We run reception and guide robots in our own offices, clinics and halls, and repair them ourselves. We need a new one: an indoor wheeled robot with a 27-inch portrait touchscreen, a turning head, and two arms with five-fingered hands. It greets visitors, answers by speech and on the screen, hands over a light cup, points, and leads people to a room. We need 100 a year.

It works among people who lean on it and children who poke fingers into it. It meets door sills, ramps and open stairs, and must stay put when its power is cut. For charging it backs into existing bays, between kerbs 600 mm apart and 300 mm high; the charger will be made to suit the robot. Our technicians carry hand tools only. They must be able to change the power pack with the robot standing, and a wheel or a finger on site.

| Need | Target |
|---|---|
| Picture, for standing and seated visitors | all of it 500 to 1,250 mm above the floor |
| Overall height | 1,400 to 1,750 mm |
| Width, arms hanging | at most 750 mm |
| Space to each kerb | at least 15 mm |
| Mass | at most 60 kg |
| Speed | at least 0.6 m/s |
| Sill; ramp | 8 mm; 5 degrees, held without power |
| Stop from full speed, power cut | within 0.25 m |
| Running time | 6 h |
| Load in each hand, any arm position | 0.2 kg |
| Reach, shoulder to fingertip | at least 550 mm |
| Steady push at 1,200 mm height, any direction | 100 N without tipping |
| Squeeze on a finger where an arm folds | at most 20 N |
| Open stairs | stops before any support goes over |

---

**Standing and rolling between the kerbs**

Two targets pull against each other: the kerbs and the push. With 15 mm free on each side, the base may be 570 mm wide. At 57 kg the robot weighs 559 N, so to stand against 100 N at 1,200 mm it needs support 100 × 1,200 / 559 = 215 mm from its middle, all round. A castor with a 50 mm wheel and 18 mm of trail sweeps a radius of 43 mm. If its contact trails in to 215 mm, its pivot is at 233 and its wheel swings out to 276, while the shell's inside is at about 270. That doesn't fit. I put the castors 206 mm fore and aft, the drive wheels 230 mm out to the sides, and the battery and motors low. The shortfall goes into the check below.

Two driven wheels in the middle and four castors let the robot turn on the spot. With the driven axle 180 mm further back, the front of the base would swing at a radius of 460 mm, among visitors' feet. Fixed axles lose too: with the front castors on an 8 mm sill the middle rises 4 mm, and the drive wheels hang in the air. So each wheel sits in a milled aluminium carrier that slides on two hardened 12 mm posts in ball bushings, 14 mm down and 4.5 mm up.

Two springs press on each carrier. Their rate is about 3.7 N/mm and they are compressed by 18 mm, which gives 67 N each. With some 30 N of wheel and carrier, 164 N rests on each drive wheel. At a friction of 0.6 the pair pulls 197 N. The castors keep 559 − 328 = 231 N; with 60% of that in front, an 8 mm sill takes 139 × 1.08 = 150 N.

Gearless 140 mm hub motors give 4 Nm each, so 8 / 0.07 = 114 N, against 49 N on a 5 degree ramp. Each has a spring-applied brake of 2.5 Nm. A release switch lifts both brakes, so that a dead robot can be pushed away.

**A mast for the screen, the head and the arms**

The lidar needs a clear view to the front and sides, so a 30 mm slot runs round the front and sides of the base, and only two 16 mm columns stand in it. Below is a 4 mm steel chassis plate, above it a 6 mm aluminium deck. The display weighs 7 kg and hangs ahead of the axle; the 4.5 kg battery sits 120 mm behind it as a partial counterweight.

I could let the outer shells carry the screen, but then nobody could take them off for a repair. A welded mast of 25 × 25 × 2 mm steel tube carries the screen, the head and the arms instead. A 100 N push forward at the shoulders bends its two uprights above their braces with 100 × 776 / 2 = 38,800 N mm each. Over a section modulus of about 1,300 mm³ that is 30 MPa, against a yield of 235.

At 100 a year I don't want steel moulds for shells almost a metre high. Hand-laid glass fibre would work, but each shell takes long to lay up and fair. I choose 3 mm ABS, vacuum formed and trimmed on a router. Every shell then needs draft, so the skirt is split at its sides and both halves lean in from the seam. Small covers are printed in ABS, and the head and collar in nylon powder. Sheet parts are laser cut, many of them folded, and the bearing parts are turned.

**Arms that people may touch**

The arm measures 210 mm from shoulder to elbow, 216 to the wrist flange and 209 to the fingertip. Its five axes are shoulder swing and lift, upper-arm twist, elbow and wrist twist. I estimate 0.57 kg for the upper arm, centred 0.12 m out, and 0.82 kg for forearm and hand, centred 0.35 m out. With the cup at 0.52 m, the shoulder holds 9.81 × (0.07 + 0.29 + 0.10) = 4.5 Nm; its servo is rated at 5 and peaks at 10. The elbow holds about 1.7 Nm, against 2 rated.

Servos with brakes would hold the arms after an emergency stop. But each 100 g at the elbow costs 0.2 Nm at the shoulder, where only 0.5 is spare. I leave the brakes out: a stop shorts the motors, and a raised arm sinks slowly.

A servo's own output bearing is not made to carry an arm. In the turning joints a hollow spigot runs in two 6804 bearings 12 mm apart, and the servo's spline only turns it. With the arm held out sideways, each shoulder bearing sees about (4.5 Nm + 20 N × 0.07 m) / 0.012 m = 0.5 kN, a fifth of its static rating. The hinges have a folded clevis, held by the servo's horn on one side and a small bearing on the other.

In the palm, the five finger servos would put 95 g about 0.18 m further from the elbow, and cost 0.17 of the 0.3 Nm that it has spare. So they sit in the forearm and pull 0.6 mm steel wires through the hollow wrist, and springs open the knuckles. The rated wire pull is 130 N mm / 6.3 mm = 21 N. At 5.3 mm from a straight knuckle that leaves 109 − 13 = 96 N mm after the spring, or about 1.1 N at a fingertip 90 mm away, before friction in the sheath. That is too little for a 2 N cup between bare ABS fingers.

The head pans on the same kind of spigot and tilts on the same kind of hinge. Head and neck weigh about 1.2 kg; even on a 100 mm lever that is 1.2 Nm, against 2 rated.

**Current, cables and getting at things**

The robot shuts down with a tenth of its charge left, so at 75 W a 24 V, 20 Ah battery would run it for 432 / 75 = 5.8 h, which is too short. I take 25 Ah: 600 Wh of lithium polymer cells fit into the same 2.5 litre case, and run it for 540 / 75 = 7.2 h. The stop button drops the relays for wheels and servos and lets the brakes fall in, while the host computer stays on. The harness climbs through a 44 mm hole above the battery and up behind the uprights. Arm leads enter each spigot through a side window and leave along its bore, so no cable shows. Seven fused leads feed the servos.

Assembly starts at the chassis plate: castors, carriers, posts, lidar plate, base shell and deck. The mast follows with its electronics, then skirt, screen, chest, head and arms. Wheels, lidar and drive electronics then go in from below, and come out that way with every shell on. The battery comes last.

For the battery, a technician undoes four screws at the door and two at a bar, then slides it out to the back. A wheel needs trestles, two M6 screws, and the drive electronics lowered to unplug it. A finger needs one clip off, the pin that it shares with the other three pushed out, and its wire undone; the thumb has its own pin.

**Against the targets**

- Picture: met, 559 to 1,128 mm. Height: met, 1,566 mm, and about 1,595 with the head bowed. Width: met, 648 mm over the elbows.
- Kerbs: met. The base is 559 mm over its rubber safety edge, which leaves 20 mm a side. Its diagonal is about 606 mm, so it must back in straight.
- Mass: to be weighed. The parts add up to 56 kg and the cables to about 1, so 57 kg, only 3 under the limit. The longer base that the push needs must fit into those 3, which leaves no room for ballast.
- Speed: met on the flat in the open, 0.7 m/s. In a doorway or beside a visitor it creeps at a tenth of that, so how close it may pass at speed has to be worked out. Sill: to be tested. The front castors need 150 N, under the 197 N that the wheels pull. Each motor gives 150 × 0.07 / 2 = 5.3 Nm for it, briefly over its rated 4. But with less way up, which the push calls for, each drive wheel may have to lift half the robot: 280 N × 0.0325 m = 9.1 Nm for a moment, over its rated 4 and close to its peak of 10. Way up and motor must be settled together.
- Ramp without power: met, 5 Nm / 0.07 m = 71 N against 49 N. Stop: not shown yet. On the flat it takes 0.20 m at 71 N / 57 kg, which is enough if the brakes bite within 0.07 s, or 0.06 s at 60 kg; their maker must state that time, and a test confirm it. Down a 5 degree ramp only 22 N is left, and from 0.7 m/s it would take over 0.6 m. So a tilt sensor on the chassis board takes 0.07 m/s off the speed for each degree of downhill. From the 0.35 m/s that remain at 5 degrees, the robot stops in 0.35² / (2 × 22 / 57) + 0.35 × 0.07 = 0.18 m, again if the brakes bite in time. The sensor feels a ramp only once the robot is on it, so ramps are marked on its map as well, and it slows before them.
- Running time: met, 24 × 25 × 0.9 / 75 = 7.2 h in mixed use, which leaves room for a higher draw and an ageing battery.
- Hand load: missed by the grip, though the arm's joints carry it within their ratings. The thumb is 63 mm long and presses with 96 / 63 = 1.5 N. Between bare ABS fingers, at a friction of 0.3, that holds 2 × 0.3 × 1.5 = 0.9 N of a 2 N cup. Fingers and palm need rubber pads, but even at a friction of 0.8 these hold only 2.4 N before the sheath takes its share. Pads and wire pull have to be worked out together, on a hand that holds the cup. Reach: met, 635 mm.
- Push: missed. Sideways it is 559 × 230 / 1,200 = 107 N at best, but from about 20 N the body leans on its wheel springs, which costs some 20 mm and leaves 559 × 210 / 1,200 = 98 N. Forward it is 559 × 188 / 1,200 = 88 N at best, and nearer 68 N once the body has pitched on its wheel springs. With 60% of the castors' load in front, the centre of mass lies some 10 mm ahead of the middle, which costs another 5 N. Slantwise it tips over the line from a drive wheel to a castor, 203 mm from its middle, at 559 × 203 / 1,200 = 95 N at best, and the lean costs some 20 mm there as it does sideways. Every tipping line must keep 215 mm from the centre of mass with the body leaning. So the base must grow fore and aft, where no kerb limits it, with its castors out in fuller corners and less way up for its drive wheels; a push test must prove it.
- Squeeze: missed after a stop, to be tested under power. The servos close the last part of a fold with 0.6 Nm, or 15 N at 40 mm. After a stop, 25 degrees from hanging, where the crook still catches a 17 mm finger, the arm and its cup give 4.5 Nm × sin 25° / 0.04 m = 48 N. A shoulder spring must balance two thirds of it, which still lets the empty arm hang down. With the upper arm swung up to 120 degrees and the elbow at 100, the forearm leans back by 40 and folds with 1.7 Nm × sin 40° / 0.04 m = 27 N, so the controller must keep a raised forearm from leaning back. A poked finger can also reach the lidar, 36 mm inside its slot; whether its turning head needs a fixed window has to be worked out.
- Stairs: to be tested. Four beams meet the floor 265 mm ahead of the castor pivots, and braking from 0.7 m/s at 1.2 m/s² takes 204 mm. With the outer two alone, a drop narrower than the 540 mm between them would go unseen, so the inner two look straight ahead of the castors. What still slips through is a drop narrower than 140 mm ahead of a drive wheel, or than 260 mm in the middle. All four must reach further as the castors move out. Backwards only two beams look, 460 mm behind the castor pivots and 580 mm apart; a narrower drop between them goes unseen, so inner beams are needed there too.
- Repairs with hand tools: met by the layout for battery and finger, missed for the wheel, whose trestles nobody carries; times to be tested. Each site needs a lifting stand. How it takes hold of the robot has to be worked out, as the base's rim is only 32 mm off the floor and hangs 36 mm below the chassis plate.

One more weak spot is the screen's foot, 29 mm ahead of the safety edge, so a shin can meet it first. Within 0.5 m of anything that its lidar or sonars see, the robot therefore creeps at 0.07 m/s. Even so, the wheels can press a leg with up to 197 N, all that they grip, before the edge feels it, so the longer base must carry its edge out past the foot.

**Not yet safe to lean on**

The model that follows doesn't have the longer base with its further beams, the shoulder spring, the elbow's limit, or the finger pads with the pull to suit them. All of these hold up its release, and so does the lifting stand.

design.py (build123d, millimetres) builds the pieces and their assembly, and ends with product, the parts list, where each made piece names the folder of its shop programs. Its other words: bodies: what moves as one, the first standing still; joins: how the copies of a body hold; joints: a tree, each at 0 in the pose drawn; flexible: thin and springy; stops: copies that meet at the end of a range; couples: gears, screws, belts and cables; rolls: how it runs on the floor; springs: their two ends; cables: drawn only; order: each copy with the way it comes from, and how far; show: about six seconds of the product at work; along: threaded on before the wire is fixed; yearly: how many are made in a year; spec: the ratings, loads, sizes and flows of such a product; drives: what moves each axis; tools: tool points with their payload. Part 1 of 5:

FILE: design.py
"""Reception and guide robot: 27-inch portrait touchscreen, turning head, two five-axis arms with five-fingered hands, two driven wheels."""

import math
from functools import cache

from build123d import *


PAN = -16
POSE = {
    "left": dict(swing=0, lift=1, twist=0, elbow=0, wrist=0, fingers=5, thumb=0),
    "right": dict(swing=9, lift=5, twist=-25, elbow=59, wrist=-45, fingers=0, thumb=45),
}

SHELL, BOND = 3, 0.18  # wall, and the glue line at a formed shell
FULLNESS = 2.6  # base and skirt are superellipses in plan
RIM_Z, SLOT_Z, HEM_Z, SKIRT_TOP = 32, 205, 235, 1140
BASE_HALF, BASE_LEAN, BASE_EDGE = 275, 7, 8
SLOT_BACK = 95
STRIP_Z, STRIP_H, STRIP_T, STRIP_EDGE = 64, 12, 9, 2  # the safety edge stands 4 proud of the rim
SONAR_Z, SONAR_ANGLES, SONAR_PITCH, SONAR_D = 139, (-41, 0, 41), 23, 18
# Skirt rows: height, half width of the cone, half width of the waist, depth in front, depth behind for cone and waist
SKIRT_ROWS = [
    (235, 250, 222, 250, 250, 222),
    (400, 229, 198, 229, 229, 198),
    (520, 210, 174, 213, 210, 174),
    (640, 189, 157, 197, 188, 157),
    (760, 167, 143, 173, 164, 143),
    (880, 145, 129, 135, 140, 129),
    (1010, 122, 113, 93, 118, 115),
    (1140, 104, 102, 51, 106, 106),
]
HIP_FRONT, HIP_BACK, HIP_RISE = 560, 715, 90  # the ledge climbs from the screen's corners to the back
SEAM_DRAFT, SKIRT_PAST = 0.03, 18  # each half leans in from the seam to leave its tool
WAIST_Z, WAIST_LAP, WAIST_EAR_Z = 1045, 25, 1090  # the back half ends under the chest, so that it slides off
SEAM_TAB, SEAM_TAB_ZS = (28, 50), (305, 405, 505, 605, 805, 890, 975)
NOTCH_HALF, NOTCH_Z, NOTCH_R = 73, 690, 15  # way for the screen brackets
HATCH_HALF, HATCH_Z0, HATCH_Z1, HATCH_LAP, HATCH_IN, HATCH_OUT = 95, 350, 650, 18, 0.15, 3.15

# Screen housing and chest; u runs across the screen, v up it and w out of it
SCREEN_TILT, SCREEN_Y, SCREEN_Z = 18, -312, 505
CHEST_HALF, CHEST_EDGE, CHEST_DRAFT, HOUSING_DEPTH = 205, 10, 3, 50
CHEST_TOP, CHEST_BACK, CHEST_LOW, CROOK_V = 1330, 185, 1178, 510
CHEST_RADII = (100, 75, 45)
GLASS_W, GLASS_H, GLASS_V, DISPLAY_DEPTH = 380, 632, 40, 48
SCREEN_V = GLASS_V + GLASS_H / 2
VESA = [(u, SCREEN_V + v) for u in (-50, 50) for v in (-100, 100)]  # VESA 200 x 100, M4
MIC_ANGLE, MIC_PITCH, MIC_D = 66, 36, 10
SCREEN_SONAR_U, SCREEN_SONAR_V, SIDE_SONAR_V = 135, 22, 84
COLLAR_HALF, COLLAR_FRONT, COLLAR_BACK, COLLAR_T = 105, -52, 140, 2.5

# Head; its sizes count from the tilt axis
NECK_Y, NECK_D, NECK_TOP, TILT_Z = 60, 116, 1377, 1450
GUARD_R, GUARD_D, GUARD_TOP, GUARD_SLOT = 91, 150, -40, 29  # a ball about the tilt axis runs 1 clear of the sleeve at every tilt
HEAD_WALL, HEAD_SEAM = 2, 29.5
HEAD_WEB, RIB_TOE_Y, RIB_TOE_Z = (-28, 16), -100, -36  # foot and top of the cross web; back and top of the ribs' toes
FACE_Y, HEAD_HALF, FACE_CROWN, FACE_CORNER = -163, 113, 6, 36
# Rows from front to back: y, half width, bottom, top, fullness
HEAD_ROWS = [
    (-172, 104, -44, 30, 6),
    (-150, 114, -49, 42, 5),
    (-113, 121, -52, 60, 4.2),
    (-50, 123, -52, 82, 3.6),
    (20, 124, -48, 102, 3.4),
    (70, 124, -44, 113, 3.4),
    (115, 123, -40, 116, 3.4),
]
HEAD_BACK = 192
BROW_ROWS = [(-113, 76, 20, 94, 7), (-70, 79, 20, 102, 6), (-10, 82, 20, 110, 5), (50, 82, 20, 114, 4), (100, 70, 20, 110, 3)]
BROW_Z, BROW_W, BROW_H = 76, 124, 25
VISOR_T, VISOR_LOW, VISOR_HIGH = 2, -46, 35
EYE_X, EYE_Z, EYE_D, PUPIL_D = 47, -6, 44, 30
EAR_Y, EAR_Z, EAR_R, EAR_D, EAR_CORE_D = 100, 34, 45, 54, 42

# Arms; sizes count down the arm from each joint's centre
SHOULDER_X, SHOULDER_Y, SHOULDER_Z = 277, 58, 1235
UPPER_ARM, FOREARM = 210, 216
COVER, GAP = 2.2, 0.8
SHOULDER_R, STUB_LENGTH, ARM_NECK_R, ELBOW_R, SLEEVE_R = 45, 72, 41, 47, 43
SLEEVE_TOP, SLEEVE_END = 80, 145
TONGUE = 29  # half width of the ball that turns between two cheeks
CHEEK_ROOM = 34  # radius of the shoulder cap's recess round a cheek
CROOK_START, ARMPIT_FLARE, ELBOW_FLARE, ELBOW_ARCH = 16.5, 35, 10, 11  # armpit and elbow have a floor, which slopes away from the limb that folds onto it
FOREARM_TOP, FOREARM_R, CUFF_R, CUFF_END, WRIST_R = 43, 38, 30.5, 230, 15.5
# Palm rows from the wrist flange down: distance, palm side, back, half width, fullness
PALM_ROWS = [(14, -15.5, 15.5, 15.5, 2), (22, -15.5, 15.5, 17, 2), (40, -17, 16, 27, 2.3), (62, -17, 16, 36, 2.8), (88, -13, 14, 39, 3.5), (110.4, -9.5, 10, 39, 5)]
KNUCKLE, FINGER_PITCH, FINGER_W, FINGER_T = 119, 19.5, 17, 16
LONG_SEGMENT, SHORT_SEGMENT, TIP_SEGMENT = 36, 27, 27
THUMB_AT, THUMB_OUT, THUMB_FORWARD, THUMB_ROOT = (-28, -28, -72), 33, 20, 56
LONG_PIN = 3 * FINGER_PITCH + FINGER_W
E_CLIP, E_GROOVE, PIN_LAND, CLIP_RECESS = (4.5, 0.5), (1.9, 0.55), 1, (5.5, 1.7)  # DIN 6799 1.9; across and along the pin
CUP_R, CUP_DEPTH, CUP_SEAT = 25.5, 14, 23.2  # the palm's cup reaches 11 past its four screws
WRIST_HOLE_D, WRIST_HOLE_DOWN = 4, 6
PIN_D, KNUCKLE_ROOM, FORK_HALF, HEEL_HALF, BLADE_R, CURL = 2.5, 8.6, 4.5, 4.2, 4, 80
WIRE_D, WIRE_ARM, WIRE_WAY, MOUTH_R, DRUM_R, SHEATH_D, SHEATH_SEAT = 0.6, 5.3, 1.6, 6, 6.3, 2, 3
FERRULE_D, FERRULE_L, FERRULE_FLOOR, FERRULE_SEAT = 3.5, 6, 0.8, 3.7
# A torsion spring opens each knuckle, with 13 N mm when it is straight and 39 when it is curled
COIL_WIRE, COIL_D, COILS, COIL_PITCH, COIL_LEG, COIL_PRELOAD, ARBOR_D = 0.7, 8, 5, 0.75, 7.5, 40, 6.6
HEEL_X = (COIL_D + COIL_WIRE) / 2
PALM_WALL, LID_HALF, LID_TOP, LID_END, LID_SEAT, LID_POSTS = 2.5, 22, 48, 98, 8, (58, 90)
FINGERS = ("index", "middle", "ring", "little", "thumb")

# Bus servos: nose and tail from the output, width, height, screw, and the holes in the output face
LARGE = dict(nose=15, tail=50, width=30, height=48, screw=3, holes=[(x, y) for x in (-7, 44) for y in (-11, 11)], spline=7.6)
MEDIUM = dict(nose=10.5, tail=34.7, width=25, height=35, screw=2.5, holes=[(x, y) for x in (-6.5, 30) for y in (-9.5, 9.5)], spline=5.9)
SMALL = dict(nose=9.5, tail=24.5, width=20, height=26, screw=2, holes=[(x, y) for x in (-6, 10) for y in (-7, 7)], spline=5.9)
MICRO_NOSE, MICRO_TAIL, MICRO_W, MICRO_SUNK, MICRO_EARS = 6, 17, 12, 14, (-8.5, 19.5)
CLEAR = {2: 2.4, 2.5: 2.9, 3: 3.4, 4: 4.5, 5: 5.5, 6: 6.6, 8: 9, 10: 11}
PILOT, SHELL_PILOT, STEEL_PILOT = 2.3, 2.8, 3  # for 2.9 tapping screws, and for 3.5 in plastics and in steel

# Turning cartridge, along its axis from the plate that carries it
PLATE = 3
FLANGE_D, FLANGE_T, HOUSING_D, HOUSING_L, BELL_D = 54, 7, 38, 41, 33
BEARING_BORE, BEARING_D, BEARING_W, BEARING_AT = 20, 32, 7, (22, 34)  # 6804
SEAT_D, JOURNAL_D = 31.99, 20.01
CLIP_D, CLIP_T = 19, 1.2  # DIN 471
SPIGOT_TOP, SPLINE_END, WEB_END, SPIGOT_NECK, SPIGOT_BORE = -0.5, 4.5, 7, 12, 13  # the servo's spline slides in the spigot, which only its bearings locate
BOSS_BORE, BOSS_H = 13, 1.5  # the plate centres the servo by the boss round its output
DOWEL_D, DOWEL_L, DOWEL_PRESS, DOWEL_SLIP, DOWEL_EASY = 3, 8, 2.98, 3.02, 3.1  # a plate's holes are easy: the cartridge settles on the spline before it is screwed tight
OUTPUT_D, OUTPUT_T, CARTRIDGE = 40, 6, 48
WINDOW_D, WINDOW_AT, SLOT_FLOOR, SWING_WINDOW = 12, 13.5, 2, -45  # the slot is open 83 degrees each way, and the swing takes the window 75
HOUSING_HOLES = [(x, y) for x in (-11.5, 11.5) for y in (-20, 20)]
HOUSING_DOWELS = [(-5.5, -21), (5.5, 21), (-5.5, 21), (5.5, -21)]  # two for a plate, and two for each foot of a clevis
RIM_HOLES, SWING_RIM_HOLES = (0, 90, 180, 270), (0, 270)  # for the palm, and for the right and the left shoulder cap
OUTPUT_HOLES = [(x, y) for x in (-10.5, 10.5) for y in (-10.5, 10.5)]

# Hinge
HORN_D, HORN_T, HORN_PCD, CLEVIS_HALF, STRAP_W = 28, 5, 22, 30, 32
IDLER_BORE, IDLER_D = 5, 16  # 625
CRADLE_BASE, CRADLE_LEG, FOOT_GAP, CABLE_HOLE_D = 59, 34, 0.3, 14
CONNECTOR, UPPER_CONNECTOR, ELBOW_CONNECTOR = (24, 9, 7), (64, -3), (63, 0)  # inside a clevis leg: from the hinge, and across
ELBOW_LOOP = (27, 21, -32)  # the elbow's lead hangs in a loop inside the ball, which opens as the elbow bends
TWIST_PLATE = 86
ELBOW_CLEVIS = UPPER_ARM - TWIST_PLATE - CARTRIDGE
WRIST_PLATE = FOREARM - CARTRIDGE
SWING_PLATE = SHOULDER_X - CRADLE_BASE - CARTRIDGE
BEAM_Z = 1290
NECK_CLEVIS = TILT_Z - BEAM_Z - CARTRIDGE - PLATE

# Servo rack in the forearm, from the elbow down
RACK_R, RACK_DISC, RACK_WEB, RACK_END, RACK_BAR, RACK_HOLE = 31, 7, 2, 130.5, 8, (-20, 20.3)
# Side of the web, y, depth of the output, side of the drum that the wire leaves, and y of its sheath's seat
FINGER_SERVOS = [(1, -14, 87.7, 1, -8), (1, 0, 87.7, 1, 3), (1, 14, 87.7, -1, 8), (-1, -7, 119.2, -1, -13), (-1, 7, 119.2, 1, 13)]
DRUM_GROOVE, SHEATH_SLOT = 12, 13.3
HAND_BOARD, HAND_BOARD_X, HAND_BOARD_Z, HAND_BOARD_HOLE = (54, 27), -15, -80.5, 23.5
INLET_PEG_Y = 11.3

# Chassis
CHASSIS_Z, CHASSIS_T, CHASSIS_HALF = 68, 4, 257
FLOOR = CHASSIS_Z + CHASSIS_T
LIDAR_PLATE_Z, DECK_Z, DECK_T, DECK_HALF = SLOT_Z - SHELL - PLATE, HEM_Z, 6, 242
DECK = DECK_Z + DECK_T
TRACK, WHEEL_D, WHEEL_W, AXLE_D, AXLE_FLAT = 460, 140, 45, 15, 6.5
BRAKE_D, BRAKE_L = 70, 8  # the brake lies under a dome in the wheel's outer cover
CARRIER_X, CARRIER_T, CARRIER_LOW, CARRIER_HIGH, CARRIER_HALF = 187, 30, 16, 76, 60  # heights count from the axle
LUG_HALF, LUG_LOW, SADDLE_HALF, SADDLE_Z = 20, -6, 32, 34  # the lug ends 0.5 short of the axle's flat, so that the clamp squeezes
CLAMP_T, CLAMP_HALF, CLAMP_SCREWS, CLAMP_THREAD = 8, 35, [(0, -13.5), (0, 13.5)], 15
DROOP, BUMP = WHEEL_D / 2 + CARRIER_LOW - FLOOR, CHASSIS_Z - WHEEL_D / 2 + AXLE_FLAT  # the carrier lands on the chassis plate, and the clamp under it
GUIDE_Y, GUIDE_D, POST_D = 46, 12, 16
BUSH_D, BUSH_L = 21, 57  # LM12LUU
POST_X, POST_Y = 165, 125
CASTOR_X, CASTOR_Y, CASTOR_D, CASTOR_TRAIL = 130, 206, 50, 18  # as far fore and aft as they can swivel inside the shell; sideways the drive wheels bear
SPRING_D, SPRING_WIRE, SPRING_COILS, SPRING_FREE = 17, 2, 13, 71  # 67 N each: 164 N on a drive wheel, which takes the front castors up a 10 mm sill
SPRING_FITTED = LIDAR_PLATE_Z - WHEEL_D / 2 - CARRIER_HIGH
BATTERY, BATTERY_Y, BATTERY_PAD = (190, 150, 88), 120, 2  # it slides out to the back, on rails that lift it over the safety edge
BATTERY_PLUG, BATTERY_POLES = (104, 72), (8, 16)  # along it and up it to its plug's two leads, and across to each
SLIDE_X, SLIDE_W, SLIDE_H, SLIDE_L, SLIDE_SCREWS, SLIDE_LEAD = 66, 15, 8, 224, (20, 200), 50
STRAP_H, STRAP_FRONT, STRAP_TOE = SLIDE_H + BATTERY[2] + 0.7, 15, 103
STRAP_SCREWS = [(x, s * (STRAP_TOE - 10)) for x in (27, 75) for s in (-1, 1)]
BAR_HALF, BAR_W, BAR_Z, BAR_SCREWS = 95, 24, 44, [(-88, 0), (88, 0)]
DOORWAY, DOOR, DOOR_ANGLES, DOOR_SCREW_ZS = (98, 79, 175), (118, 77, 186), (23, 23.7), (95, 166)  # half width, foot and top
STOP_SCREWS = [(BATTERY[0] / 2 + 15, y) for y in (-10, 10)]
DRIVER, DRIVER_Y, DRIVER_HOLES = (150, 97, 31), -82, (70, 35)
DRIVE_WAY, DRIVE_TRAY_SCREWS = (77, -220, -30), [(x, y) for x in (-88, 88) for y in (-125, -45)]  # half width, front and back of the opening
LIDAR_Y, LIDAR_D, LIDAR_WAY, TRAY_HALF, SHELF_POSTS = -180, 76, 82, 85, (48, 22)
TRAY_LAP, TRAY_PLAY = 18, 0.3
TRAY_SCREWS, SHELL_SCREWS = [(-65, -160), (65, -160)], [(-148, 60), (148, 60)]
RISER, RISER_D = (0, 175), 44
DROP_SPLAY, DROP_SUNK, DROP_SCREW, DROP_WINDOW = 11, 9, 16, 12
DROP_U, DROP_INNER_U, DROP_W, DROP_Y, DROP_TURN = 168, 28, -33, 130, 150  # four look ahead from the screen's foot, the inner two in line with the castors, and two back from under the chest
DOCK_ANGLES, DOCK_Z = (171, 189), 214
BOARD_T, STANDOFF = 1.6, 8
LIDAR_Z = LIDAR_PLATE_Z - STANDOFF
MAIN_BOARD, MAIN_BOARD_HOLES = (100, 76), (45, 32)
CHASSIS_BOARD, CHASSIS_BOARD_HOLES, CHASSIS_BOARD_Y = (120, 76), (55, 32), -177
LIGHT_BOARD_D, LIGHT_BOARD_HOLE, LIGHT_BOSS = 70, 31, 5

# Keyed plugs on the boards
SIGNAL_PLUG, POWER_PLUG = 7.6, 12.5  # their tops over the board's underside
CHASSIS_PLUGS = {
    "right sonar": (-30, -31), "right drop": (-15, -31), "front sonar": (0, -31), "left drop": (15, -31), "left sonar": (30, -31),
    "supply": (-28, 29), "driver": (-10, 31), "host": (3, 31), "bumper": (15, 31), "dock": (31, 29),
    "right rear drop": (-55, -21), "dock sensor": (-55, -8), "sleep": (-55, 8), "right brake": (-55, 21), "servo relay": (-44, -31),
    "left rear drop": (55, -21), "stop": (55, -8), "relays": (55, 6), "left brake": (55, 21), "release": (44, 31),
}
BUS_LEADS, BUS_D = ("left swing", "left shoulder", "left forearm", "neck", "right forearm", "right shoulder", "right swing"), 3.2
BODY_PLUGS = {
    "supply": (2, 27), **{name: (33, 30 - 10 * k) for k, name in enumerate(BUS_LEADS)},
    "left sonars": (-43, 20), "host": (-43, 6), "lights": (-43, -7), "right sonars": (-43, -20),
}
HAND_PLUGS = {"thumb": 3.5, "little": -3.5, "index": 10.5, "middle": -10.5, "ring": -17.5, "wrist": 18.6}  # along the lower edge
LIGHT_PLUGS = {"in": (0, -6), "out": (0, 6)}  # on the back

# Torso frame
TUBE, TUBE_WALL, SHEET = 25, 2, 2
UPRIGHT_X, UPRIGHT_Y, RAIL_HALF = 52.5, 57.5, 185
FRAME_HALF, RAIL_TOP = UPRIGHT_X + TUBE / 2, DECK + TUBE
BRACE_FOOT, BRACE_LEAN = -90, 35
PANEL_Z0, PANEL_Z1, HOST_Z, BODY_BOARD_Z, HOST_HOLES = 370, 700, 610, 430, (32, 69)
HOST_HALF, HOST_PLUG = 73, 45  # from its middle to the sockets' mouths, and the room for a moulded plug
HOST_PORTS = {  # across, and on the upper or the lower edge
    "right speaker": (-42, 1), "camera": (-19, 1), "display": (0, 1), "microphones": (19, 1), "left speaker": (42, 1),
    "supply": (-42, -1), "lidar": (-19, -1), "chassis board": (19, -1), "body board": (42, -1),
}
BRACKET_BOLTS = (760, 900)  # heights at which the screen's brackets are bolted to the uprights
CRUSH_D, CRUSH_WALL, CRUSH_HOLE, CRUSH_SINK = 10, 1.5, 10.2, 13  # the countersink takes the weld
BEAM_FRONT, BEAM_BACK, BEAM_DROP, STRUT_Z = 16, 100, 135, 1169
STAY_Z, STAY_H, STAY_HOLES, STOP_HOLE = 1228, 50, [(-42, 0), (42, 0)], 22.3
BLOCK_SCREW_R = 226
CONVERTER_X, CONVERTER_HOLE, FUSES_AT = 125, 43, (-80, 172)
TERMINAL_PITCH = {-1: 11, 1: 14}  # in the fuse block's front and back row
RELAYS_AT = {"wheels": (45, 160), "drives": (81, 160), "servos": (117, 160)}
SURROUND_U, SURROUND_VS = 195.8, (32, 260, 480)
TAB_X, TAB_ANGLE, COLLAR_SCREWS = 70, 24, [(-85, 102), (85, 102)]
SPEAKER_U, SPEAKER_Y, SPEAKER_HOLES = 158, 20, [(-31, 0), (31, 0)]
HEAD_SCREWS, HEAD_HOOKS, HOOK_TOE = [(-40, 160), (40, 160)], [(-82, -100), (82, -100)], 5  # the screws stand behind the chest


# ---------------------------------------------------------------- modelling aids
def sin(degrees):
    return math.sin(math.radians(degrees))


def cos(degrees):
    return math.cos(math.radians(degrees))


def tan(degrees):
    return math.tan(math.radians(degrees))


def frame(origin, z=(0, 0, 1), x=None):
    return Plane(origin=origin, x_dir=x, z_dir=z).location


def point(place, *xyz):
    return (place * Pos(*xyz)).position


def way(place, *xyz):
    return (point(place, *xyz) - place.position).normalized()


def corners(x, y):
    return [(i * x, j * y) for i in (-1, 1) for j in (-1, 1)]


def block(x0, x1, y0, y1, z0, z1):
    return Solid.make_box(abs(x1 - x0), abs(y1 - y0), abs(z1 - z0), Plane(origin=(min(x0, x1), min(y0, y1), min(z0, z1))))


def rod(d, start, along, length):
    return Solid.make_cylinder(d / 2, length, Plane(origin=start, z_dir=along))


def bores(d, spots, z0, z1, place=Location()):
    """Round tools along the z of place, one at each spot."""
    return [rod(d, point(place, x, y, z0), way(place, 0, 0, z1 - z0), abs(z1 - z0)) for x, y in spots]


def outline(points, plane=Plane.XY):
    """A face through points (x, y), or (x, y, radius) at a rounded corner."""
    with BuildSketch(mode=Mode.PRIVATE) as sketch:
        Polygon(*[p[:2] for p in points], align=None)
        for p in points:
            if len(p) == 3:
                fillet(sketch.vertices().sort_by_distance((*p[:2], 0))[0], p[2])
    face = sketch.sketch.face()
    return plane.location * (face if face.normal_at().Z > 0 else -face)


def prism(points, plane, z0, z1):
    return Solid.extrude(outline(points, plane.offset(z0)), plane.z_dir * (z1 - z0))


def slab(x0, x1, y0, y1, radius, z0, z1, plane=Plane.XY):
    return prism([(x0, y0, radius), (x1, y0, radius), (x1, y1, radius), (x0, y1, radius)], plane, z0, z1)


def spun(profile):
    """A solid of revolution about z through points (radius, z)."""
    return Solid.revolve(outline(profile, Plane.XZ), 360, Axis.Z)


def ball(radius, poles=(0, 0, 1)):
    return Solid.make_sphere(radius, Plane(origin=(0, 0, 0), z_dir=poles))


def through(rows, at):
    """The row at a given first value, on smooth curves through all rows."""
    k = min(max(sum(r[0] <= at for r in rows) - 1, 0), len(rows) - 2)
    before, a, b, after = rows[max(k - 1, 0)], rows[k], rows[k + 1], rows[min(k + 2, len(rows) - 1)]
    h = b[0] - a[0]
    t = (at - a[0]) / h
    slope = lambda p, q, i: (q[i] - p[i]) / (q[0] - p[0]) * h
    return [(1 + 2 * t) * (1 - t) ** 2 * a[i] + t * (1 - t) ** 2 * slope(before, b, i) + t * t * (3 - 2 * t) * b[i] + t * t * (t - 1) * slope(a, after, i) for i in range(1, len(a))]


def reach(a, b, n, angle):
    """Radius of a superellipse with half axes a and b, at an angle from a."""
    return (abs(cos(angle) / a) ** n + abs(sin(angle) / b) ** n) ** (-1 / n)


def ring(plane, x0, x1, y0, y1, n, count=32):
    """A closed section that fills x0 to x1 and y0 to y1; n is 2 for an ellipse, and more for a fuller shape."""
    spots = [(reach(1, 1, n, t), t) for t in (k * 360 / count - 90 for k in range(count))]
    points = [plane.from_local_coords(((x0 + x1 + (x1 - x0) * r * cos(t)) / 2, (y0 + y1 + (y1 - y0) * r * sin(t)) / 2)) for r, t in spots]
    return Wire([Edge.make_spline(points, periodic=True, parameters=list(range(count + 1)))])


def steps(start, end, count):
    return [start + (end - start) * k / count for k in range(count + 1)]


SIDE = Plane.YZ  # sketches seen from the robot's left: y across, z up
FRONT = Plane.XZ  # sketches seen from the front: x across, z up; its normal is -y
SCREEN = frame((0, SCREEN_Y, SCREEN_Z), (0, -cos(SCREEN_TILT), sin(SCREEN_TILT)), (1, 0, 0))


# ---------------------------------------------------------------- outer bodies
def base_half(z):
    return BASE_HALF - (z - RIM_Z) * tan(BASE_LEAN)


def base_ring(z, inset):
    half = base_half(z) - inset / 1.04
    return ring(Plane.XY.offset(z), -half, half, -half, half, FULLNESS).rotate(Axis.Z, 180)


def base_cone(z0, z1, inset=0):
    """The base's side, set in by inset."""
    return Solid.make_loft([base_ring(z0, inset), base_ring(z1, inset)], ruled=True)


def base_spot(angle, z):
    """A place on the base's side, at an angle from the front, with its z along the outward normal."""
    at = lambda t, h: Vector(sin(t), -cos(t), 0) * reach(base_half(h), base_half(h), FULLNESS, t) + Vector(0, 0, h)
    across = at(angle + 0.1, z) - at(angle - 0.1, z)
    return frame(at(angle, z), across.cross(at(angle, z + 1) - at(angle, z)), across)


@cache
def base_body(inset=0, below=0):
    """The tub under the lidar slot, with the plinth that shuts the slot at the back."""
    low, high, foot = SLOT_Z - inset, HEM_Z - 1 - inset, SLOT_BACK + inset * 0.8
    stepped = prism([(-300, -50), (300, -50), (300, high), (foot + 8, high, 12 - inset), (foot, low, 6 + inset), (-300, low)], SIDE, -300, 300)
    body = (base_cone(RIM_Z - below, HEM_Z + 10, inset) & stepped).solid()
    side = max(body.faces(), key=lambda f: (f.geom_type != GeomType.PLANE, f.area))
    return body.fillet(BASE_EDGE - inset, [e for e in side.edges() if e.bounding_box().min.Z > SLOT_Z - 10])


def ease(t):
    t = min(max(t, 0), 1)
    return t * t * (3 - 2 * t)


def hip_drop(angle):
    return (HIP_BACK - HIP_FRONT) * ease(-sin(angle) / 0.7)


def skirt_point(angle, z):
    """On the skirt's outside; the angle runs from the left seam, and is negative in front."""
    cone, waist, front, cone_back, waist_back = through(SKIRT_ROWS, z)
    ahead = sin(angle) < 0
    slim = ease((z + hip_drop(angle) - HIP_BACK) / HIP_RISE + 0.5)
    a, b = cone + (waist - cone) * slim, front if ahead else cone_back + (waist_back - cone_back) * slim
    r = reach(1, 1, FULLNESS, angle)
    draft = SEAM_DRAFT * abs(sin(angle)) * cos(angle) ** 2
    return Vector(a * r * cos(angle) * (1 - draft), b * r * sin(angle), z)


def skirt_normal(angle, z):
    return (skirt_point(angle + 0.05, z) - skirt_point(angle - 0.05, z)).cross(skirt_point(angle, z + 0.5) - skirt_point(angle, z - 0.5)).normalized()


def skirt_spot(angle, z, out=0):
    normal = skirt_normal(angle, z)
    return frame(skirt_point(angle, z) + normal * out, normal, Vector(0, 0, 1).cross(normal))


@cache
def skirt_body(side, inset=0):
    """The back (side 1) or front (-1) half of the skirt, set in by inset, and running on past its seam and ends."""
    rows = []
    for share in steps(0, 1, 64):
        points = []
        for angle in steps(0, 180, 32):
            z = HEM_Z - SKIRT_PAST + share * (SKIRT_TOP - HEM_Z + 2 * SKIRT_PAST) - hip_drop(side * angle) * sin(180 * share)  # the rows follow the ledge
            normal = skirt_normal(side * min(max(angle, 0.1), 179.9), z)
            flat = Vector(normal.X, normal.Y, 0)
            points.append(skirt_point(side * angle, z) - flat * (inset / flat.length**2))
        beyond = lambda p: Vector(p.X + math.copysign(SEAM_DRAFT * SKIRT_PAST, p.X), -side * SKIRT_PAST, p.Z)
        rows.append([beyond(points[0]), *points, beyond(points[-1])])
    skin = Face.make_surface_from_array_of_points(rows, tol=0.12, min_deg=3, max_deg=3)
    hem, *seams, top = skin.edges().sort_by(Axis.Z)
    chords = [Edge.make_line(edge @ 0, edge @ 1) for edge in (hem, top)]
    return Solid(Shell([skin, Face(Wire([hem, chords[0]])), Face(Wire([top, chords[1]])), Face(Wire([*seams, *chords]))])).fix()


def on_screen(y, z):
    """A place in the side view as (v, w) of the screen."""
    p = point(SCREEN.inverse(), 0, y, z)
    return p.Y, p.Z


def chest_profile(inset=0, ahead=0):
    """Side outline of the chest as (v, w), from the front's upper corner over the top, down the back and along the underside past the crook."""
    crook = point(SCREEN, 0, CROOK_V, -HOUSING_DEPTH)
    slope = math.degrees(math.atan2(CHEST_LOW - crook.Z, CHEST_BACK - crook.Y))
    front = lambda z: SCREEN_Y + (z - SCREEN_Z) * tan(SCREEN_TILT) + inset / cos(SCREEN_TILT)
    under = lambda y: crook.Z + (y - crook.Y) * tan(slope) + inset / cos(slope)
    top, back = CHEST_TOP - inset, CHEST_BACK - inset
    r0, r1, r2 = (r - inset for r in CHEST_RADII)
    start = crook.Y - 200
    return [(*on_screen(front(top), top), r0), (*on_screen(back, top), r1), (*on_screen(back, under(back)), r2), on_screen(start, under(start))]


def chest_plan(inset, start, end):
    """Housing and chest lean in to both sides of their seam; this is their width from w = start to end."""
    half = lambda w: CHEST_HALF - inset - (w + HOUSING_DEPTH) * math.copysign(tan(CHEST_DRAFT), end - start)
    return prism([(-half(start), start), (half(start), start), (half(end), end), (-half(end), end)], FRONT, -1100, 100)


@cache
def housing_body(inset=0, past=0):
    """Screen surround and chest front, in the screen's coordinates."""
    foot = lambda w: inset + (w + HOUSING_DEPTH) * tan(CHEST_DRAFT)
    brow, crown = chest_profile(inset)[:2]
    side = prism([(foot(-inset), -inset), brow, crown[:2], (foot(crown[1]), crown[1])], SIDE, -250, 250)
    body = (side & chest_plan(inset, -120, 10)).solid()
    body = body.fillet(CHEST_EDGE - inset, [e for e in body.edges() if e.bounding_box().max.Z > -119 and (e.bounding_box().size.X < 50 or e.center().Y < 20)])
    return (body & block(-250, 250, -50, 1100, -HOUSING_DEPTH - past, 10)).solid()


@cache
def chest_body(inset=0, past=0):
    """The hump behind the screen's top, in the screen's coordinates."""
    brow, crown, low, start = chest_profile(inset)
    side = prism([brow, crown, low, start, (start[0], brow[1])], SIDE, -250, 250)
    body = (side & chest_plan(inset, -20, -300)).solid()
    body = body.fillet(CHEST_EDGE - inset, [e for e in body.edges() if e.bounding_box().min.Z < -21 and e.bounding_box().size.X < 50])
    return (body & block(-250, 250, 0, 1100, -300, past - HOUSING_DEPTH)).solid()


def chest_top(outer, inner, x0, x1):
    """A layer that follows the chest's top, between two depths under its skin."""
    def layer(inset):
        top = CHEST_TOP - inset
        front = lambda z: SCREEN_Y + (z - SCREEN_Z) * tan(SCREEN_TILT) + inset / cos(SCREEN_TILT)
        low = SHOULDER_Z - inset
        return prism([(front(low), low), (front(top), top, CHEST_RADII[0] - inset), (CHEST_BACK - inset, top, CHEST_RADII[1] - inset), (CHEST_BACK - inset, low - 20)], SIDE, x0, x1)
    return layer(outer) - layer(inner) - block(x0 - 1, x1 + 1, -200, 300, 0, SHOULDER_Z + 20)


def brow_spot(x, angle):
    """A place on the round between the chest's front and its top, leaning forward by angle."""
    radius = CHEST_RADII[0]
    centre = Vector(x, SCREEN_Y + (CHEST_TOP - radius - SCREEN_Z) * tan(SCREEN_TILT) + radius / cos(SCREEN_TILT), CHEST_TOP - radius)
    normal = Vector(0, -sin(angle), cos(angle))
    return frame(centre + normal * radius, normal, (1, 0, 0))


def under_chest(u, y):
    """On the chest's underside, with z outward and x up the slope."""
    crook = point(SCREEN, u, CROOK_V, -HOUSING_DEPTH)
    up = Vector(0, CHEST_BACK - crook.Y, CHEST_LOW - crook.Z).normalized()
    return frame(crook + up * ((y - crook.Y) / up.Y), (0, up.Z, -up.Y), up)


def speaker_spot(u):
    return under_chest(u, SPEAKER_Y)


def front_drop_spot(s, u=DROP_U):
    """On the foot of the screen's housing, with z outward and x to the side."""
    return SCREEN * frame((s * u, (DROP_W + HOUSING_DEPTH) * tan(CHEST_DRAFT), DROP_W), (0, -cos(CHEST_DRAFT), sin(CHEST_DRAFT)), (s, 0, 0))


def rear_drop_spot(s):
    """On the chest's underside, with x outward and down the slope."""
    return under_chest(s * DROP_U, DROP_Y) * Rot(0, 0, DROP_TURN * s)


def screen_sonars():
    """Two pairs under the glass and one on each side wall, in the screen's coordinates."""
    depth = HOUSING_DEPTH / 2 + 3
    wall = CHEST_HALF - (HOUSING_DEPTH - depth) * tan(CHEST_DRAFT)
    return [Pos(s * SCREEN_SONAR_U, SCREEN_SONAR_V, 0) for s in (-1, 1)] + [frame((s * wall, SIDE_SONAR_V, -depth), (s * cos(CHEST_DRAFT), 0, sin(CHEST_DRAFT)), (0, 1, 0)) for s in (-1, 1)]


def face_plan(out=0, back=HEAD_BACK + 20):
    """Plan of the band that the visor lies on: two flats for the eyes, round corners and straight sides."""
    nose, half = FACE_Y - out / cos(FACE_CROWN), HEAD_HALF + out
    corner = nose + half * tan(FACE_CROWN)
    return [(0, nose, 150 + out), (half, corner, FACE_CORNER + out), (half, back), (-half, back), (-half, corner, FACE_CORNER + out)]


def eye_spot(s):
    return frame((s * EYE_X, FACE_Y + EYE_X * tan(FACE_CROWN), EYE_Z), (s * sin(FACE_CROWN), -cos(FACE_CROWN), 0), (0, 0, 1))


def ear_spot(s):
    return frame((s * HEAD_HALF, EAR_Y, EAR_Z), (s, 0, 0), (0, 1, 0))


def lengthwise(rows):
    """A solid along y through rows (y, half width, bottom, top, fullness)."""
    return Solid.make_loft([ring(FRONT.offset(-y), -half, half, z0, z1, n, 24) for y, half, z0, z1, n in rows])


@cache
def head_body(inset=0):
    barrel, half, z0, z1, n = HEAD_ROWS[-1]
    rows = [(y, *through(HEAD_ROWS, y)) for y in steps(HEAD_ROWS[0][0], barrel, 12)]
    rows = [(y, a - inset, low + inset, high - inset * 1.1, m) for y, a, low, high, m in rows]
    mid, depth, high = (z0 + z1) / 2, HEAD_BACK - barrel - inset, (z1 - z0) / 2 - inset
    rows += [(barrel + depth * sin(t), half - inset - 42 * (1 - cos(t)) ** 1.5, mid - high * cos(t), mid + high * cos(t), n) for t in (16, 32, 47, 61, 73, 82)]
    skull = lengthwise(rows) & prism(face_plan(-inset), Plane.XY, -80, 140)
    first = BROW_ROWS[0][0] + inset
    brow = lengthwise([(y, a - inset, low, high - inset, m) for y in steps(first, BROW_ROWS[-1][0], 6) for a, low, high, m in [through(BROW_ROWS, y)]])
    return (skull + brow).solid()


def visor_side():
    """The visor as seen from the side: a band that climbs to a round end about the ear."""
    start = FACE_Y + 48
    with BuildSketch(SIDE.offset(-150), mode=Mode.PRIVATE) as band:
        Polygon((FACE_Y - 10, VISOR_LOW), (start, VISOR_LOW), (EAR_Y + EAR_R * sin(8), EAR_Z - EAR_R * cos(8)), (EAR_Y - EAR_R * sin(10), EAR_Z + EAR_R * cos(10)), (start, VISOR_HIGH), (FACE_Y - 10, VISOR_HIGH), align=None)
        with Locations((EAR_Y, EAR_Z)):
            Circle(EAR_R)
    return Solid.extrude(band.sketch.face(), (300, 0, 0))


def knob(ball_r, waist, end, inset=0):
    """A ball on a limb that runs down z through waist points (radius, distance)."""
    r, (neck, _) = ball_r - inset, waist[0]
    joint = -math.sqrt(r**2 - (neck - inset) ** 2)
    points = [(neck - inset, 0, joint), *((q - inset, 0, -d) for q, d in waist[1:]), (0, 0, -end), (0, 0, r)]
    edges = [Edge.make_three_point_arc((0, 0, r), (r, 0, 0), points[0]), *(Edge.make_line(a, b) for a, b in zip(points, points[1:]))]
    return Solid.revolve(Face(Wire(edges)), 360, Axis.Z)


@cache
def palm_body(inset=0):
    rows = [(d, *through(PALM_ROWS, d)) for d in steps(PALM_ROWS[0][0], PALM_ROWS[-1][0] - 3 * inset, 10)]
    return Solid.make_loft([ring(Plane.XY.offset(-d), x0 + inset, x1 - inset, inset - half, half - inset, n, 24) for d, x0, x1, half, n in rows])


def funnel(radius, start, flare, wall=0):
    """A round room along z that widens from start on, or the wall behind it."""
    r = radius + wall / cos(flare)
    return spun([(0, 0), (r, 0), (r, start), (r + 50 * tan(flare), start + 50), (0, start + 50)])


def thumb_frame(s=1):
    """The thumb's first joint in the left hand (s = 1) or the right: z runs back to its root, and it curls toward -x, across the palm."""
    up = Vector(s * sin(THUMB_OUT), cos(THUMB_OUT) * sin(THUMB_FORWARD), cos(THUMB_OUT) * cos(THUMB_FORWARD))
    return frame((s * THUMB_AT[0], *THUMB_AT[1:]), up, up * up.Y - Vector(0, 1, 0))


def arm_frames(side):
    """Each link's frame: z runs up the link, and y points backward."""
    s, pose = (1 if side == "left" else -1), POSE[side]
    shoulder = Pos(s * SHOULDER_X, SHOULDER_Y, SHOULDER_Z) * Rot(-pose["swing"], 0, 0)
    upper = shoulder * Rot(0, -s * pose["lift"], 0)
    twist = upper * Rot(0, 0, pose["twist"])
    forearm = twist * Pos(0, 0, -UPPER_ARM) * Rot(-pose["elbow"], 0, 0)
    return shoulder, upper, twist, forearm, forearm * Pos(0, 0, -FOREARM) * Rot(0, 0, pose["wrist"])


HATCH_SCREWS = [skirt_spot(90 + s * angle, z, HATCH_OUT) for s in (-1, 1) for angle, z in ((21, HATCH_Z0 + 9), (26.5, HATCH_Z1 - 9))]
WAIST_SCREW_Z = WAIST_Z - WAIST_LAP / 2
HEM_SCREWS, WAIST_SCREWS, EAR_SCREWS = ([skirt_spot(a, z) for a in (angle, 180 - angle)] for angle, z in ((45, DECK + 22), (35, WAIST_SCREW_Z), (-30, WAIST_EAR_Z)))
SWITCH_SPOT, JACK_SPOT, RELEASE_SPOT = skirt_spot(90, 285), skirt_spot(108, 285), skirt_spot(72, 285)
MIC_SPOT, MIC_HOLES = brow_spot(0, MIC_ANGLE), [(k * MIC_PITCH, 0) for k in steps(-1.5, 1.5, 3)]
STOP_SPOT = frame((0, CHEST_BACK, STAY_Z), (0, 1, 0), (1, 0, 0))
NECK = Pos(0, NECK_Y, 0) * Rot(0, 0, PAN)
HEAD = NECK * Pos(0, 0, TILT_Z)


# ---------------------------------------------------------------- base, skirt and chest
SONAR_PAIR = [(-SONAR_PITCH / 2, 0), (SONAR_PITCH / 2, 0)]
ONE = [(0, 0)]
BUMPER_LEAD, DOCK_SENSOR = base_spot(10, STRIP_Z + STRIP_H - 3), base_spot(180, DOCK_Z)
DOOR_SCREWS = [base_spot(180 + s * angle, z) for s in (-1, 1) for angle, z in zip(DOOR_ANGLES, DOOR_SCREW_ZS)]
BASE_SIDE_HOLES = [(SONAR_D, SONAR_PAIR, base_spot(angle, SONAR_Z)) for angle in SONAR_ANGLES]
BASE_SIDE_HOLES += [(5, ONE, BUMPER_LEAD), (SONAR_D, ONE, DOCK_SENSOR), *((CLEAR[6], ONE, base_spot(angle, DOCK_Z)) for angle in DOCK_ANGLES)]
SHELF_SPOTS = [(x, LIDAR_Y + y) for x, y in corners(*SHELF_POSTS)]
BASE_TOP_HOLES = [(LIDAR_WAY, [(0, LIDAR_Y)]), (5, SHELF_SPOTS), (RISER_D, [RISER]), (POST_D + 2, corners(POST_X, POST_Y)), (12, corners(CARRIER_X, GUIDE_Y)), (4, TRAY_SCREWS + SHELL_SCREWS)]
HATCH_HOLE, VENT_D, VENTS = 4, 6, [(x, HATCH_Z1 - 45 - 14 * row) for row in range(3) for x in steps(-42, 42, 6)]
BASE_SIDE_HOLES += [(HATCH_HOLE, ONE, spot) for spot in DOOR_SCREWS]
SKIRT_HOLES = [(STOP_HOLE, ONE, SWITCH_SPOT), (19.2, ONE, RELEASE_SPOT), (8.2, ONE, JACK_SPOT), *((HATCH_HOLE, ONE, spot * Pos(0, 0, -HATCH_OUT)) for spot in HATCH_SCREWS), *((HATCH_HOLE, ONE, spot) for spot in HEM_SCREWS + WAIST_SCREWS)]


def door_outline(half, z0, z1, radius=5):
    return [(-half, z0, radius), (half, z0, radius), (half, z1, radius), (-half, z1, radius)]


def make_base_shell():
    with BuildPart() as shell:
        add(base_body())
        add(base_body(SHELL, 1), mode=Mode.SUBTRACT)
        add(prism(door_outline(*DOORWAY), FRONT, -300, -200), mode=Mode.SUBTRACT)  # for the battery
        for d, spots, place in BASE_SIDE_HOLES:
            add(bores(d, spots, -10, 5, place), mode=Mode.SUBTRACT)
        for d, spots in BASE_TOP_HOLES:
            add(bores(d, spots, SLOT_Z - 10, HEM_Z + 5), mode=Mode.SUBTRACT)
    return shell.part


def make_battery_door():
    with BuildPart() as door:
        add(base_cone(RIM_Z, SLOT_Z, -HATCH_OUT).rotate(Axis.Z, 180))
        add(prism(door_outline(*DOOR, 10), FRONT, -300, -200), mode=Mode.INTERSECT)
        add(base_cone(RIM_Z, SLOT_Z, -HATCH_IN).rotate(Axis.Z, 180), mode=Mode.SUBTRACT)
        for spot in DOOR_SCREWS:
            add(bores(HATCH_HOLE, ONE, -5, 8, spot), mode=Mode.SUBTRACT)
    return door.part


def skirt_notch():
    return [(-NOTCH_HALF, SKIRT_TOP + 20), (-NOTCH_HALF, NOTCH_Z, NOTCH_R), (NOTCH_HALF, NOTCH_Z, NOTCH_R), (NOTCH_HALF, SKIRT_TOP + 20)]


def hatch_opening():
    return door_outline(HATCH_HALF - HATCH_LAP, HATCH_Z0 + HATCH_LAP, HATCH_Z1 - HATCH_LAP, NOTCH_R)


def make_skirt_front():
    # The skirt is formed in two halves that meet along the sides
    with BuildPart() as skirt:
        add(skirt_body(-1))
        add(block(-300, 300, -300, -BOND / 2, HEM_Z, SKIRT_TOP), mode=Mode.INTERSECT)
        add(skirt_body(-1, SHELL), mode=Mode.SUBTRACT)
        add(prism(skirt_notch(), FRONT, 5, 300), mode=Mode.SUBTRACT)
        for spot in EAR_SCREWS:  # inside the chest
            add(bores(HATCH_HOLE, ONE, -10, 5, spot), mode=Mode.SUBTRACT)
    return skirt.part


def make_skirt_back():
    """Four screws hold it; with it off, the deck, the boards and the screen's bolts lie open."""
    with BuildPart() as skirt:
        add(skirt_body(1))
        add(block(-300, 300, BOND / 2, 300, HEM_Z, WAIST_Z), mode=Mode.INTERSECT)
        add(skirt_body(1, SHELL), mode=Mode.SUBTRACT)
        add(prism(hatch_opening(), FRONT, -300, -5), mode=Mode.SUBTRACT)
        for d, spots, place in SKIRT_HOLES:
            add(bores(d, spots, -10, 5, place), mode=Mode.SUBTRACT)
    return skirt.part


WAIST_SEAT = frame((0, UPRIGHT_Y + TUBE / 2 + 10, WAIST_SCREW_Z), (0, 1, 0), (1, 0, 0))
WAIST_HOLES = [(-UPRIGHT_X, 0), (UPRIGHT_X, 0)]


def make_waist():
    # Screwed to the uprights, it carries the skirt's back on into the chest and holds the tops of both halves
    low, shelf = WAIST_Z - WAIST_LAP, WAIST_Z + 6
    with BuildPart() as waist:
        add(skirt_body(1))
        add(block(-150, 150, BOND / 2, 150, low, SKIRT_TOP), mode=Mode.INTERSECT)
        add([block(-150, 150, -1, 150, low - 1, WAIST_Z + GAP) - skirt_body(1, SHELL + BOND)], mode=Mode.SUBTRACT)
        pads = [block(x - 9, x + 9, UPRIGHT_Y + TUBE / 2, 150, low, shelf) for x, _ in WAIST_HOLES] + [boss for spot in WAIST_SCREWS for boss in bores(10, ONE, -18, 0, spot)]
        ears = [block(s * (NOTCH_HALF + 5), s * 150, -60, 15, WAIST_EAR_Z - 9, WAIST_EAR_Z + 6) for s in (-1, 1)]
        add([skirt_body(1, 2 * SHELL) - pads - ears, (skirt_body(1, SHELL) & block(-150, 150, -1, 150, shelf, SKIRT_TOP + 1)) - ears], mode=Mode.SUBTRACT)
        add([(ear & skirt_body(-1, SHELL + BOND)) - block(-150, 150, 1, 20, low, SKIRT_TOP) for ear in ears])
        add([hole for spot in WAIST_SCREWS + EAR_SCREWS for hole in bores(SHELL_PILOT, ONE, -25, 0, spot)], mode=Mode.SUBTRACT)
        add(bores(HATCH_HOLE, WAIST_HOLES, -10, 0, WAIST_SEAT) + bores(8, WAIST_HOLES, 0, 40, WAIST_SEAT), mode=Mode.SUBTRACT)
    return waist.part


def make_seam_tab():
    # Bonded into the front and the back half by turns; each laps under the other half, so that the seam lies flush
    half, length = SEAM_TAB[0] / 2, SEAM_TAB[1]
    side = [(half - 3, -0.45), (half, -1.5), (half, -SHELL)]
    with BuildPart() as tab:
        add(prism([(0, 0), *side, *((-x, z) for x, z in reversed(side))], FRONT, -length / 2, length / 2))
    return tab.part

def make_service_hatch():
    with BuildPart() as hatch:
        add(skirt_body(1, -HATCH_OUT))
        add(block(-HATCH_HALF, HATCH_HALF, 20, 300, HATCH_Z0, HATCH_Z1), mode=Mode.INTERSECT)
        add(skirt_body(1, -HATCH_IN), mode=Mode.SUBTRACT)
        for spot in HATCH_SCREWS:
            add(bores(HATCH_HOLE, ONE, -8, 5, spot), mode=Mode.SUBTRACT)
        add([rod(VENT_D, (x, 100, z), (0, 1, 0), 200) for x, z in VENTS], mode=Mode.SUBTRACT)
    return hatch.part


def make_screw_boss():
    # Bonded behind a formed shell for a screw of the hatch or the collar
    with BuildPart() as boss:
        add(spun([(SHELL_PILOT / 2, 0), (6, 0), (6, 2), (4.5, 4), (4.5, 14), (SHELL_PILOT / 2, 14)]))
    return boss.part


def make_skirt_block_a():
    # Screwed to the deck's corners; the skirt's front is bonded to two, and its back is screwed to two
    with BuildPart() as foot:
        start = BLOCK_SCREW_R - 9
        add(prism([(start, DECK), (290, DECK), (290, DECK + 35), (252, DECK + 35), (240, DECK + 6), (start, DECK + 6)], FRONT, -15, 15).rotate(Axis.Z, 45))
        add(skirt_body(1, SHELL + BOND), mode=Mode.INTERSECT)
        add(rod(CLEAR[4], (BLOCK_SCREW_R * cos(45), BLOCK_SCREW_R * sin(45), DECK), (0, 0, 1), 10), mode=Mode.SUBTRACT)
        add(bores(SHELL_PILOT, ONE, -30, 0, HEM_SCREWS[0]), mode=Mode.SUBTRACT)
    return foot.part


def make_skirt_block_b():
    with BuildPart() as foot:
        add(make_skirt_block_a().mirror(Plane.YZ))
    return foot.part


def glass_window():
    half, v0, v1 = GLASS_W / 2 + 0.5, GLASS_V - 0.5, GLASS_V + GLASS_H + 0.5
    return [(-half, v0, 3.5), (half, v0, 3.5), (half, v1, 3.5), (-half, v1, 3.5)]


CHEST_FRONT_HOLES = [(MIC_D, MIC_HOLES, SCREEN.inverse() * MIC_SPOT), *((SONAR_D, SONAR_PAIR, spot) for spot in screen_sonars())]
CHEST_FRONT_HOLES += [(DROP_WINDOW, ONE, SCREEN.inverse() * front_drop_spot(s, u)) for s in (-1, 1) for u in (DROP_U, DROP_INNER_U)]
TAB_SINK, TAB_SPOTS = 6.8, [SCREEN.inverse() * brow_spot(x, TAB_ANGLE) for x in (-TAB_X, TAB_X)]


def make_chest_front():
    with BuildPart() as front:
        add(housing_body())
        add(housing_body(SHELL, 1), mode=Mode.SUBTRACT)
        add([prism(glass_window(), Plane.XY, -6, 2), block(-250, 250, -50, 1100, -60, BOND - HOUSING_DEPTH)], mode=Mode.SUBTRACT)
        for d, spots, place in CHEST_FRONT_HOLES:
            add(bores(d, spots, -6, 2, place), mode=Mode.SUBTRACT)
        r = CLEAR[3] / 2
        for place in TAB_SPOTS:  # countersunk, under the collar
            add(spun([(0, -6), (r, -6), (r, r - TAB_SINK / 2), (TAB_SINK / 2 + 1, 1), (0, 1)]).moved(place), mode=Mode.SUBTRACT)
    return front.part


def waist_notch():
    """The way for the skirt into the chest's underside, as (u, v)."""
    return [(-122, CROOK_V - 20), (-107, 723, 76), (107, 723, 76), (122, CROOK_V - 20)]


def chest_back_holes():
    """For the neck, the collar, the shoulders, the stop button with its stay, the loudspeakers and the drop sensors."""
    grille = ONE + [(r * cos(a), r * sin(a)) for r, count in ((8, 6), (16, 12)) for a in steps(0, 360, count)[1:]]
    holes = [(FLANGE_D + 6, ONE, Pos(0, NECK_Y, CHEST_TOP)), (STOP_HOLE, ONE, STOP_SPOT), (4, STAY_HOLES, STOP_SPOT), (HATCH_HOLE, COLLAR_SCREWS, Pos(0, 0, CHEST_TOP))]
    for s in (-1, 1):
        holes += [(FLANGE_D + 4, ONE, frame((s * (CHEST_HALF - 2), SHOULDER_Y, SHOULDER_Z), (s, 0, 0))), (4, grille, speaker_spot(s * SPEAKER_U)), (CLEAR[3], SPEAKER_HOLES, speaker_spot(s * SPEAKER_U))]
        holes.append((DROP_WINDOW, ONE, rear_drop_spot(s)))
    return [(d, spots, SCREEN.inverse() * place) for d, spots, place in holes]


def make_chest_back():
    with BuildPart() as back:
        add(chest_body())
        add(chest_body(SHELL, 1), mode=Mode.SUBTRACT)
        add(prism(waist_notch(), Plane.XY, -230, 0), mode=Mode.SUBTRACT)
        for d, spots, place in chest_back_holes():
            add(bores(d, spots, -8, 2, place), mode=Mode.SUBTRACT)
    return back.part


def make_chest_tab():
    # Bonded under the chest back; the chest front laps over it
    with BuildPart() as tab:
        add(chest_top(SHELL, SHELL + 11, -12, 12))
        add(block(-12, 12, -20, 45, 1306, 1340), mode=Mode.INTERSECT)
        add(bores(PILOT, [(0, 0)], -20, 0, brow_spot(0, TAB_ANGLE)), mode=Mode.SUBTRACT)
    return tab.part


def make_surround_block():
    # Bonded inside the surround's side wall
    with BuildPart() as lug:
        wall = lambda w: CHEST_HALF - SHELL - (w + HOUSING_DEPTH) * tan(CHEST_DRAFT)
        inner = GLASS_W / 2 + 0.7
        add(prism([(inner, -DISPLAY_DEPTH), (wall(-DISPLAY_DEPTH), -DISPLAY_DEPTH), (wall(-18), -18), (inner, -18)], FRONT, -14, 14))
        add(rod(PILOT, (SURROUND_U, 0, -DISPLAY_DEPTH), (0, 0, 1), 30), mode=Mode.SUBTRACT)
    return lug.part


DROP_SEAT = Rot(0, DROP_SPLAY, 0) * Pos(0, 0, -DROP_SUNK) * Rot(180, 0, 0)


def make_sensor_wedge():
    # Bonded behind a window, it aims a drop sensor at the floor outside the wheels' track, or ahead of a castor
    with BuildPart() as wedge:
        add(slab(-10, DROP_SCREW + 5, -8, 8, 2, -2 * DROP_SUNK, 0).moved(DROP_SEAT))
        split(bisect_by=Plane.XY.offset(-SHELL - BOND), keep=Keep.BOTTOM)
        add(bores(DROP_WINDOW - 2, ONE, -2 * DROP_SUNK, 0, DROP_SEAT) + bores(PILOT, [(DROP_SCREW, 0)], -2 * DROP_SUNK, 0, DROP_SEAT), mode=Mode.SUBTRACT)
    return wedge.part


def make_collar():
    """Two screws beside the neck hold it; undone, it slides up the neck and bares the chest front's screws."""
    with BuildPart() as collar:
        add(chest_top(-COLLAR_T, -BOND, -COLLAR_HALF - 1, COLLAR_HALF + 1))
        add(slab(-COLLAR_HALF, COLLAR_HALF, COLLAR_FRONT, COLLAR_BACK, 18, 1270, 1340), mode=Mode.INTERSECT)
        add(rod(NECK_D + 3, (0, NECK_Y, 1300), (0, 0, 1), 50), mode=Mode.SUBTRACT)
        sink = spun([(0, -5), (2, -5), (2, -1.8), (4.8, 1), (0, 1)])
        add([sink.moved(Pos(x, y, CHEST_TOP + COLLAR_T)) for x, y in COLLAR_SCREWS], mode=Mode.SUBTRACT)
    return collar.part


LIDAR_HOLES, LIDAR_LEAD = [(26 * cos(a), 26 * sin(a)) for a in (90, 210, 330)], (0, -20)


def make_lidar_tray():
    """Lies round the lidar, and laps over the base's front edge."""
    with BuildPart() as tray:
        add(base_body(-SHEET))
        add(prism(door_outline(TRAY_HALF, SLOT_Z - TRAY_LAP, SLOT_Z + 20, 14), FRONT, 0, 300), mode=Mode.INTERSECT)
        add(slab(-TRAY_HALF - 1, TRAY_HALF + 1, -300, LIDAR_Y + 55, 11, RIM_Z, HEM_Z), mode=Mode.INTERSECT)
        add(base_body(-TRAY_PLAY).moved(Pos(0, 0, -TRAY_PLAY)), mode=Mode.SUBTRACT)
        add(bores(LIDAR_D + 3, [(0, LIDAR_Y)], SLOT_Z, HEM_Z) + bores(CLEAR[3], TRAY_SCREWS, SLOT_Z, HEM_Z), mode=Mode.SUBTRACT)
    return tray.part


def make_lidar_shelf():
    # Hangs under the lidar plate
    with BuildPart() as shelf:
        with BuildSketch():
            RectangleRounded(2 * SHELF_POSTS[0] + 14, 68, 6)
            cut_circles([(CLEAR[3], LIDAR_HOLES + corners(*SHELF_POSTS)), (CABLE_HOLE_D, [LIDAR_LEAD])])
        extrude(amount=PLATE)
    return shelf.part


# ---------------------------------------------------------------- neck and head
def make_neck_sleeve():
    with BuildPart() as sleeve:
        r, floor = NECK_D / 2, BEAM_Z + CARTRIDGE
        add(spun([(r, CHEST_TOP + 2), (r, NECK_TOP), (r - HEAD_WALL, NECK_TOP), (r - HEAD_WALL, floor + PLATE), (7, floor + PLATE), (7, floor), (OUTPUT_D / 2 + 0.3, floor),
                  (OUTPUT_D / 2 + 0.3, floor - 2), (OUTPUT_D / 2 + 3, floor - 2), (OUTPUT_D / 2 + 5, floor), (r - HEAD_WALL, floor), (r - HEAD_WALL, CHEST_TOP + 2)]))
        add(bores(CLEAR[3], OUTPUT_HOLES, floor - 1, floor + 5), mode=Mode.SUBTRACT)
    return sleeve.part


def guard_plan(inset, top):
    return rod(GUARD_D - 2 * inset, (0, 0, top), (0, 0, -1), GUARD_R) & block(inset - NECK_D / 2, NECK_D / 2 - inset, -GUARD_R, GUARD_R, -2 * GUARD_R, 0)


def make_neck_guard():
    """Hangs from the head into the neck sleeve, so that no gap opens for a finger as the head nods."""
    with BuildPart() as guard:
        add(ball(GUARD_R, (1, 0, 0)) & guard_plan(0, GUARD_TOP))
        add(ball(GUARD_R - HEAD_WALL, (1, 0, 0)) & guard_plan(HEAD_WALL, GUARD_TOP + 1), mode=Mode.SUBTRACT)
        # Slots for the neck's cheeks and its cables
        sector = [(0, 0), (-GUARD_R * tan(GUARD_SLOT), -GUARD_R), (GUARD_R * tan(GUARD_SLOT), -GUARD_R)]
        add([prism(sector, SIDE, x - 2.5, x + 2.5) for x in (-CLEVIS_HALF - PLATE / 2, CLEVIS_HALF + PLATE / 2)], mode=Mode.SUBTRACT)
        add(slab(-12, 12, -29, 29, 6, -GUARD_R - 1, -60), mode=Mode.SUBTRACT)
    return guard.part


LIGHT_HOLES = [(-LIGHT_BOARD_HOLE, 0), (LIGHT_BOARD_HOLE, 0)]
CAMERA_HOLES, CAMERA_LENSES, CAMERA_BOSS = [(-36, 0), (36, 0)], [(-15, 0), (15, 0)], 9
BROW = frame((0, BROW_ROWS[0][0], BROW_Z), (0, -1, 0), (1, 0, 0))
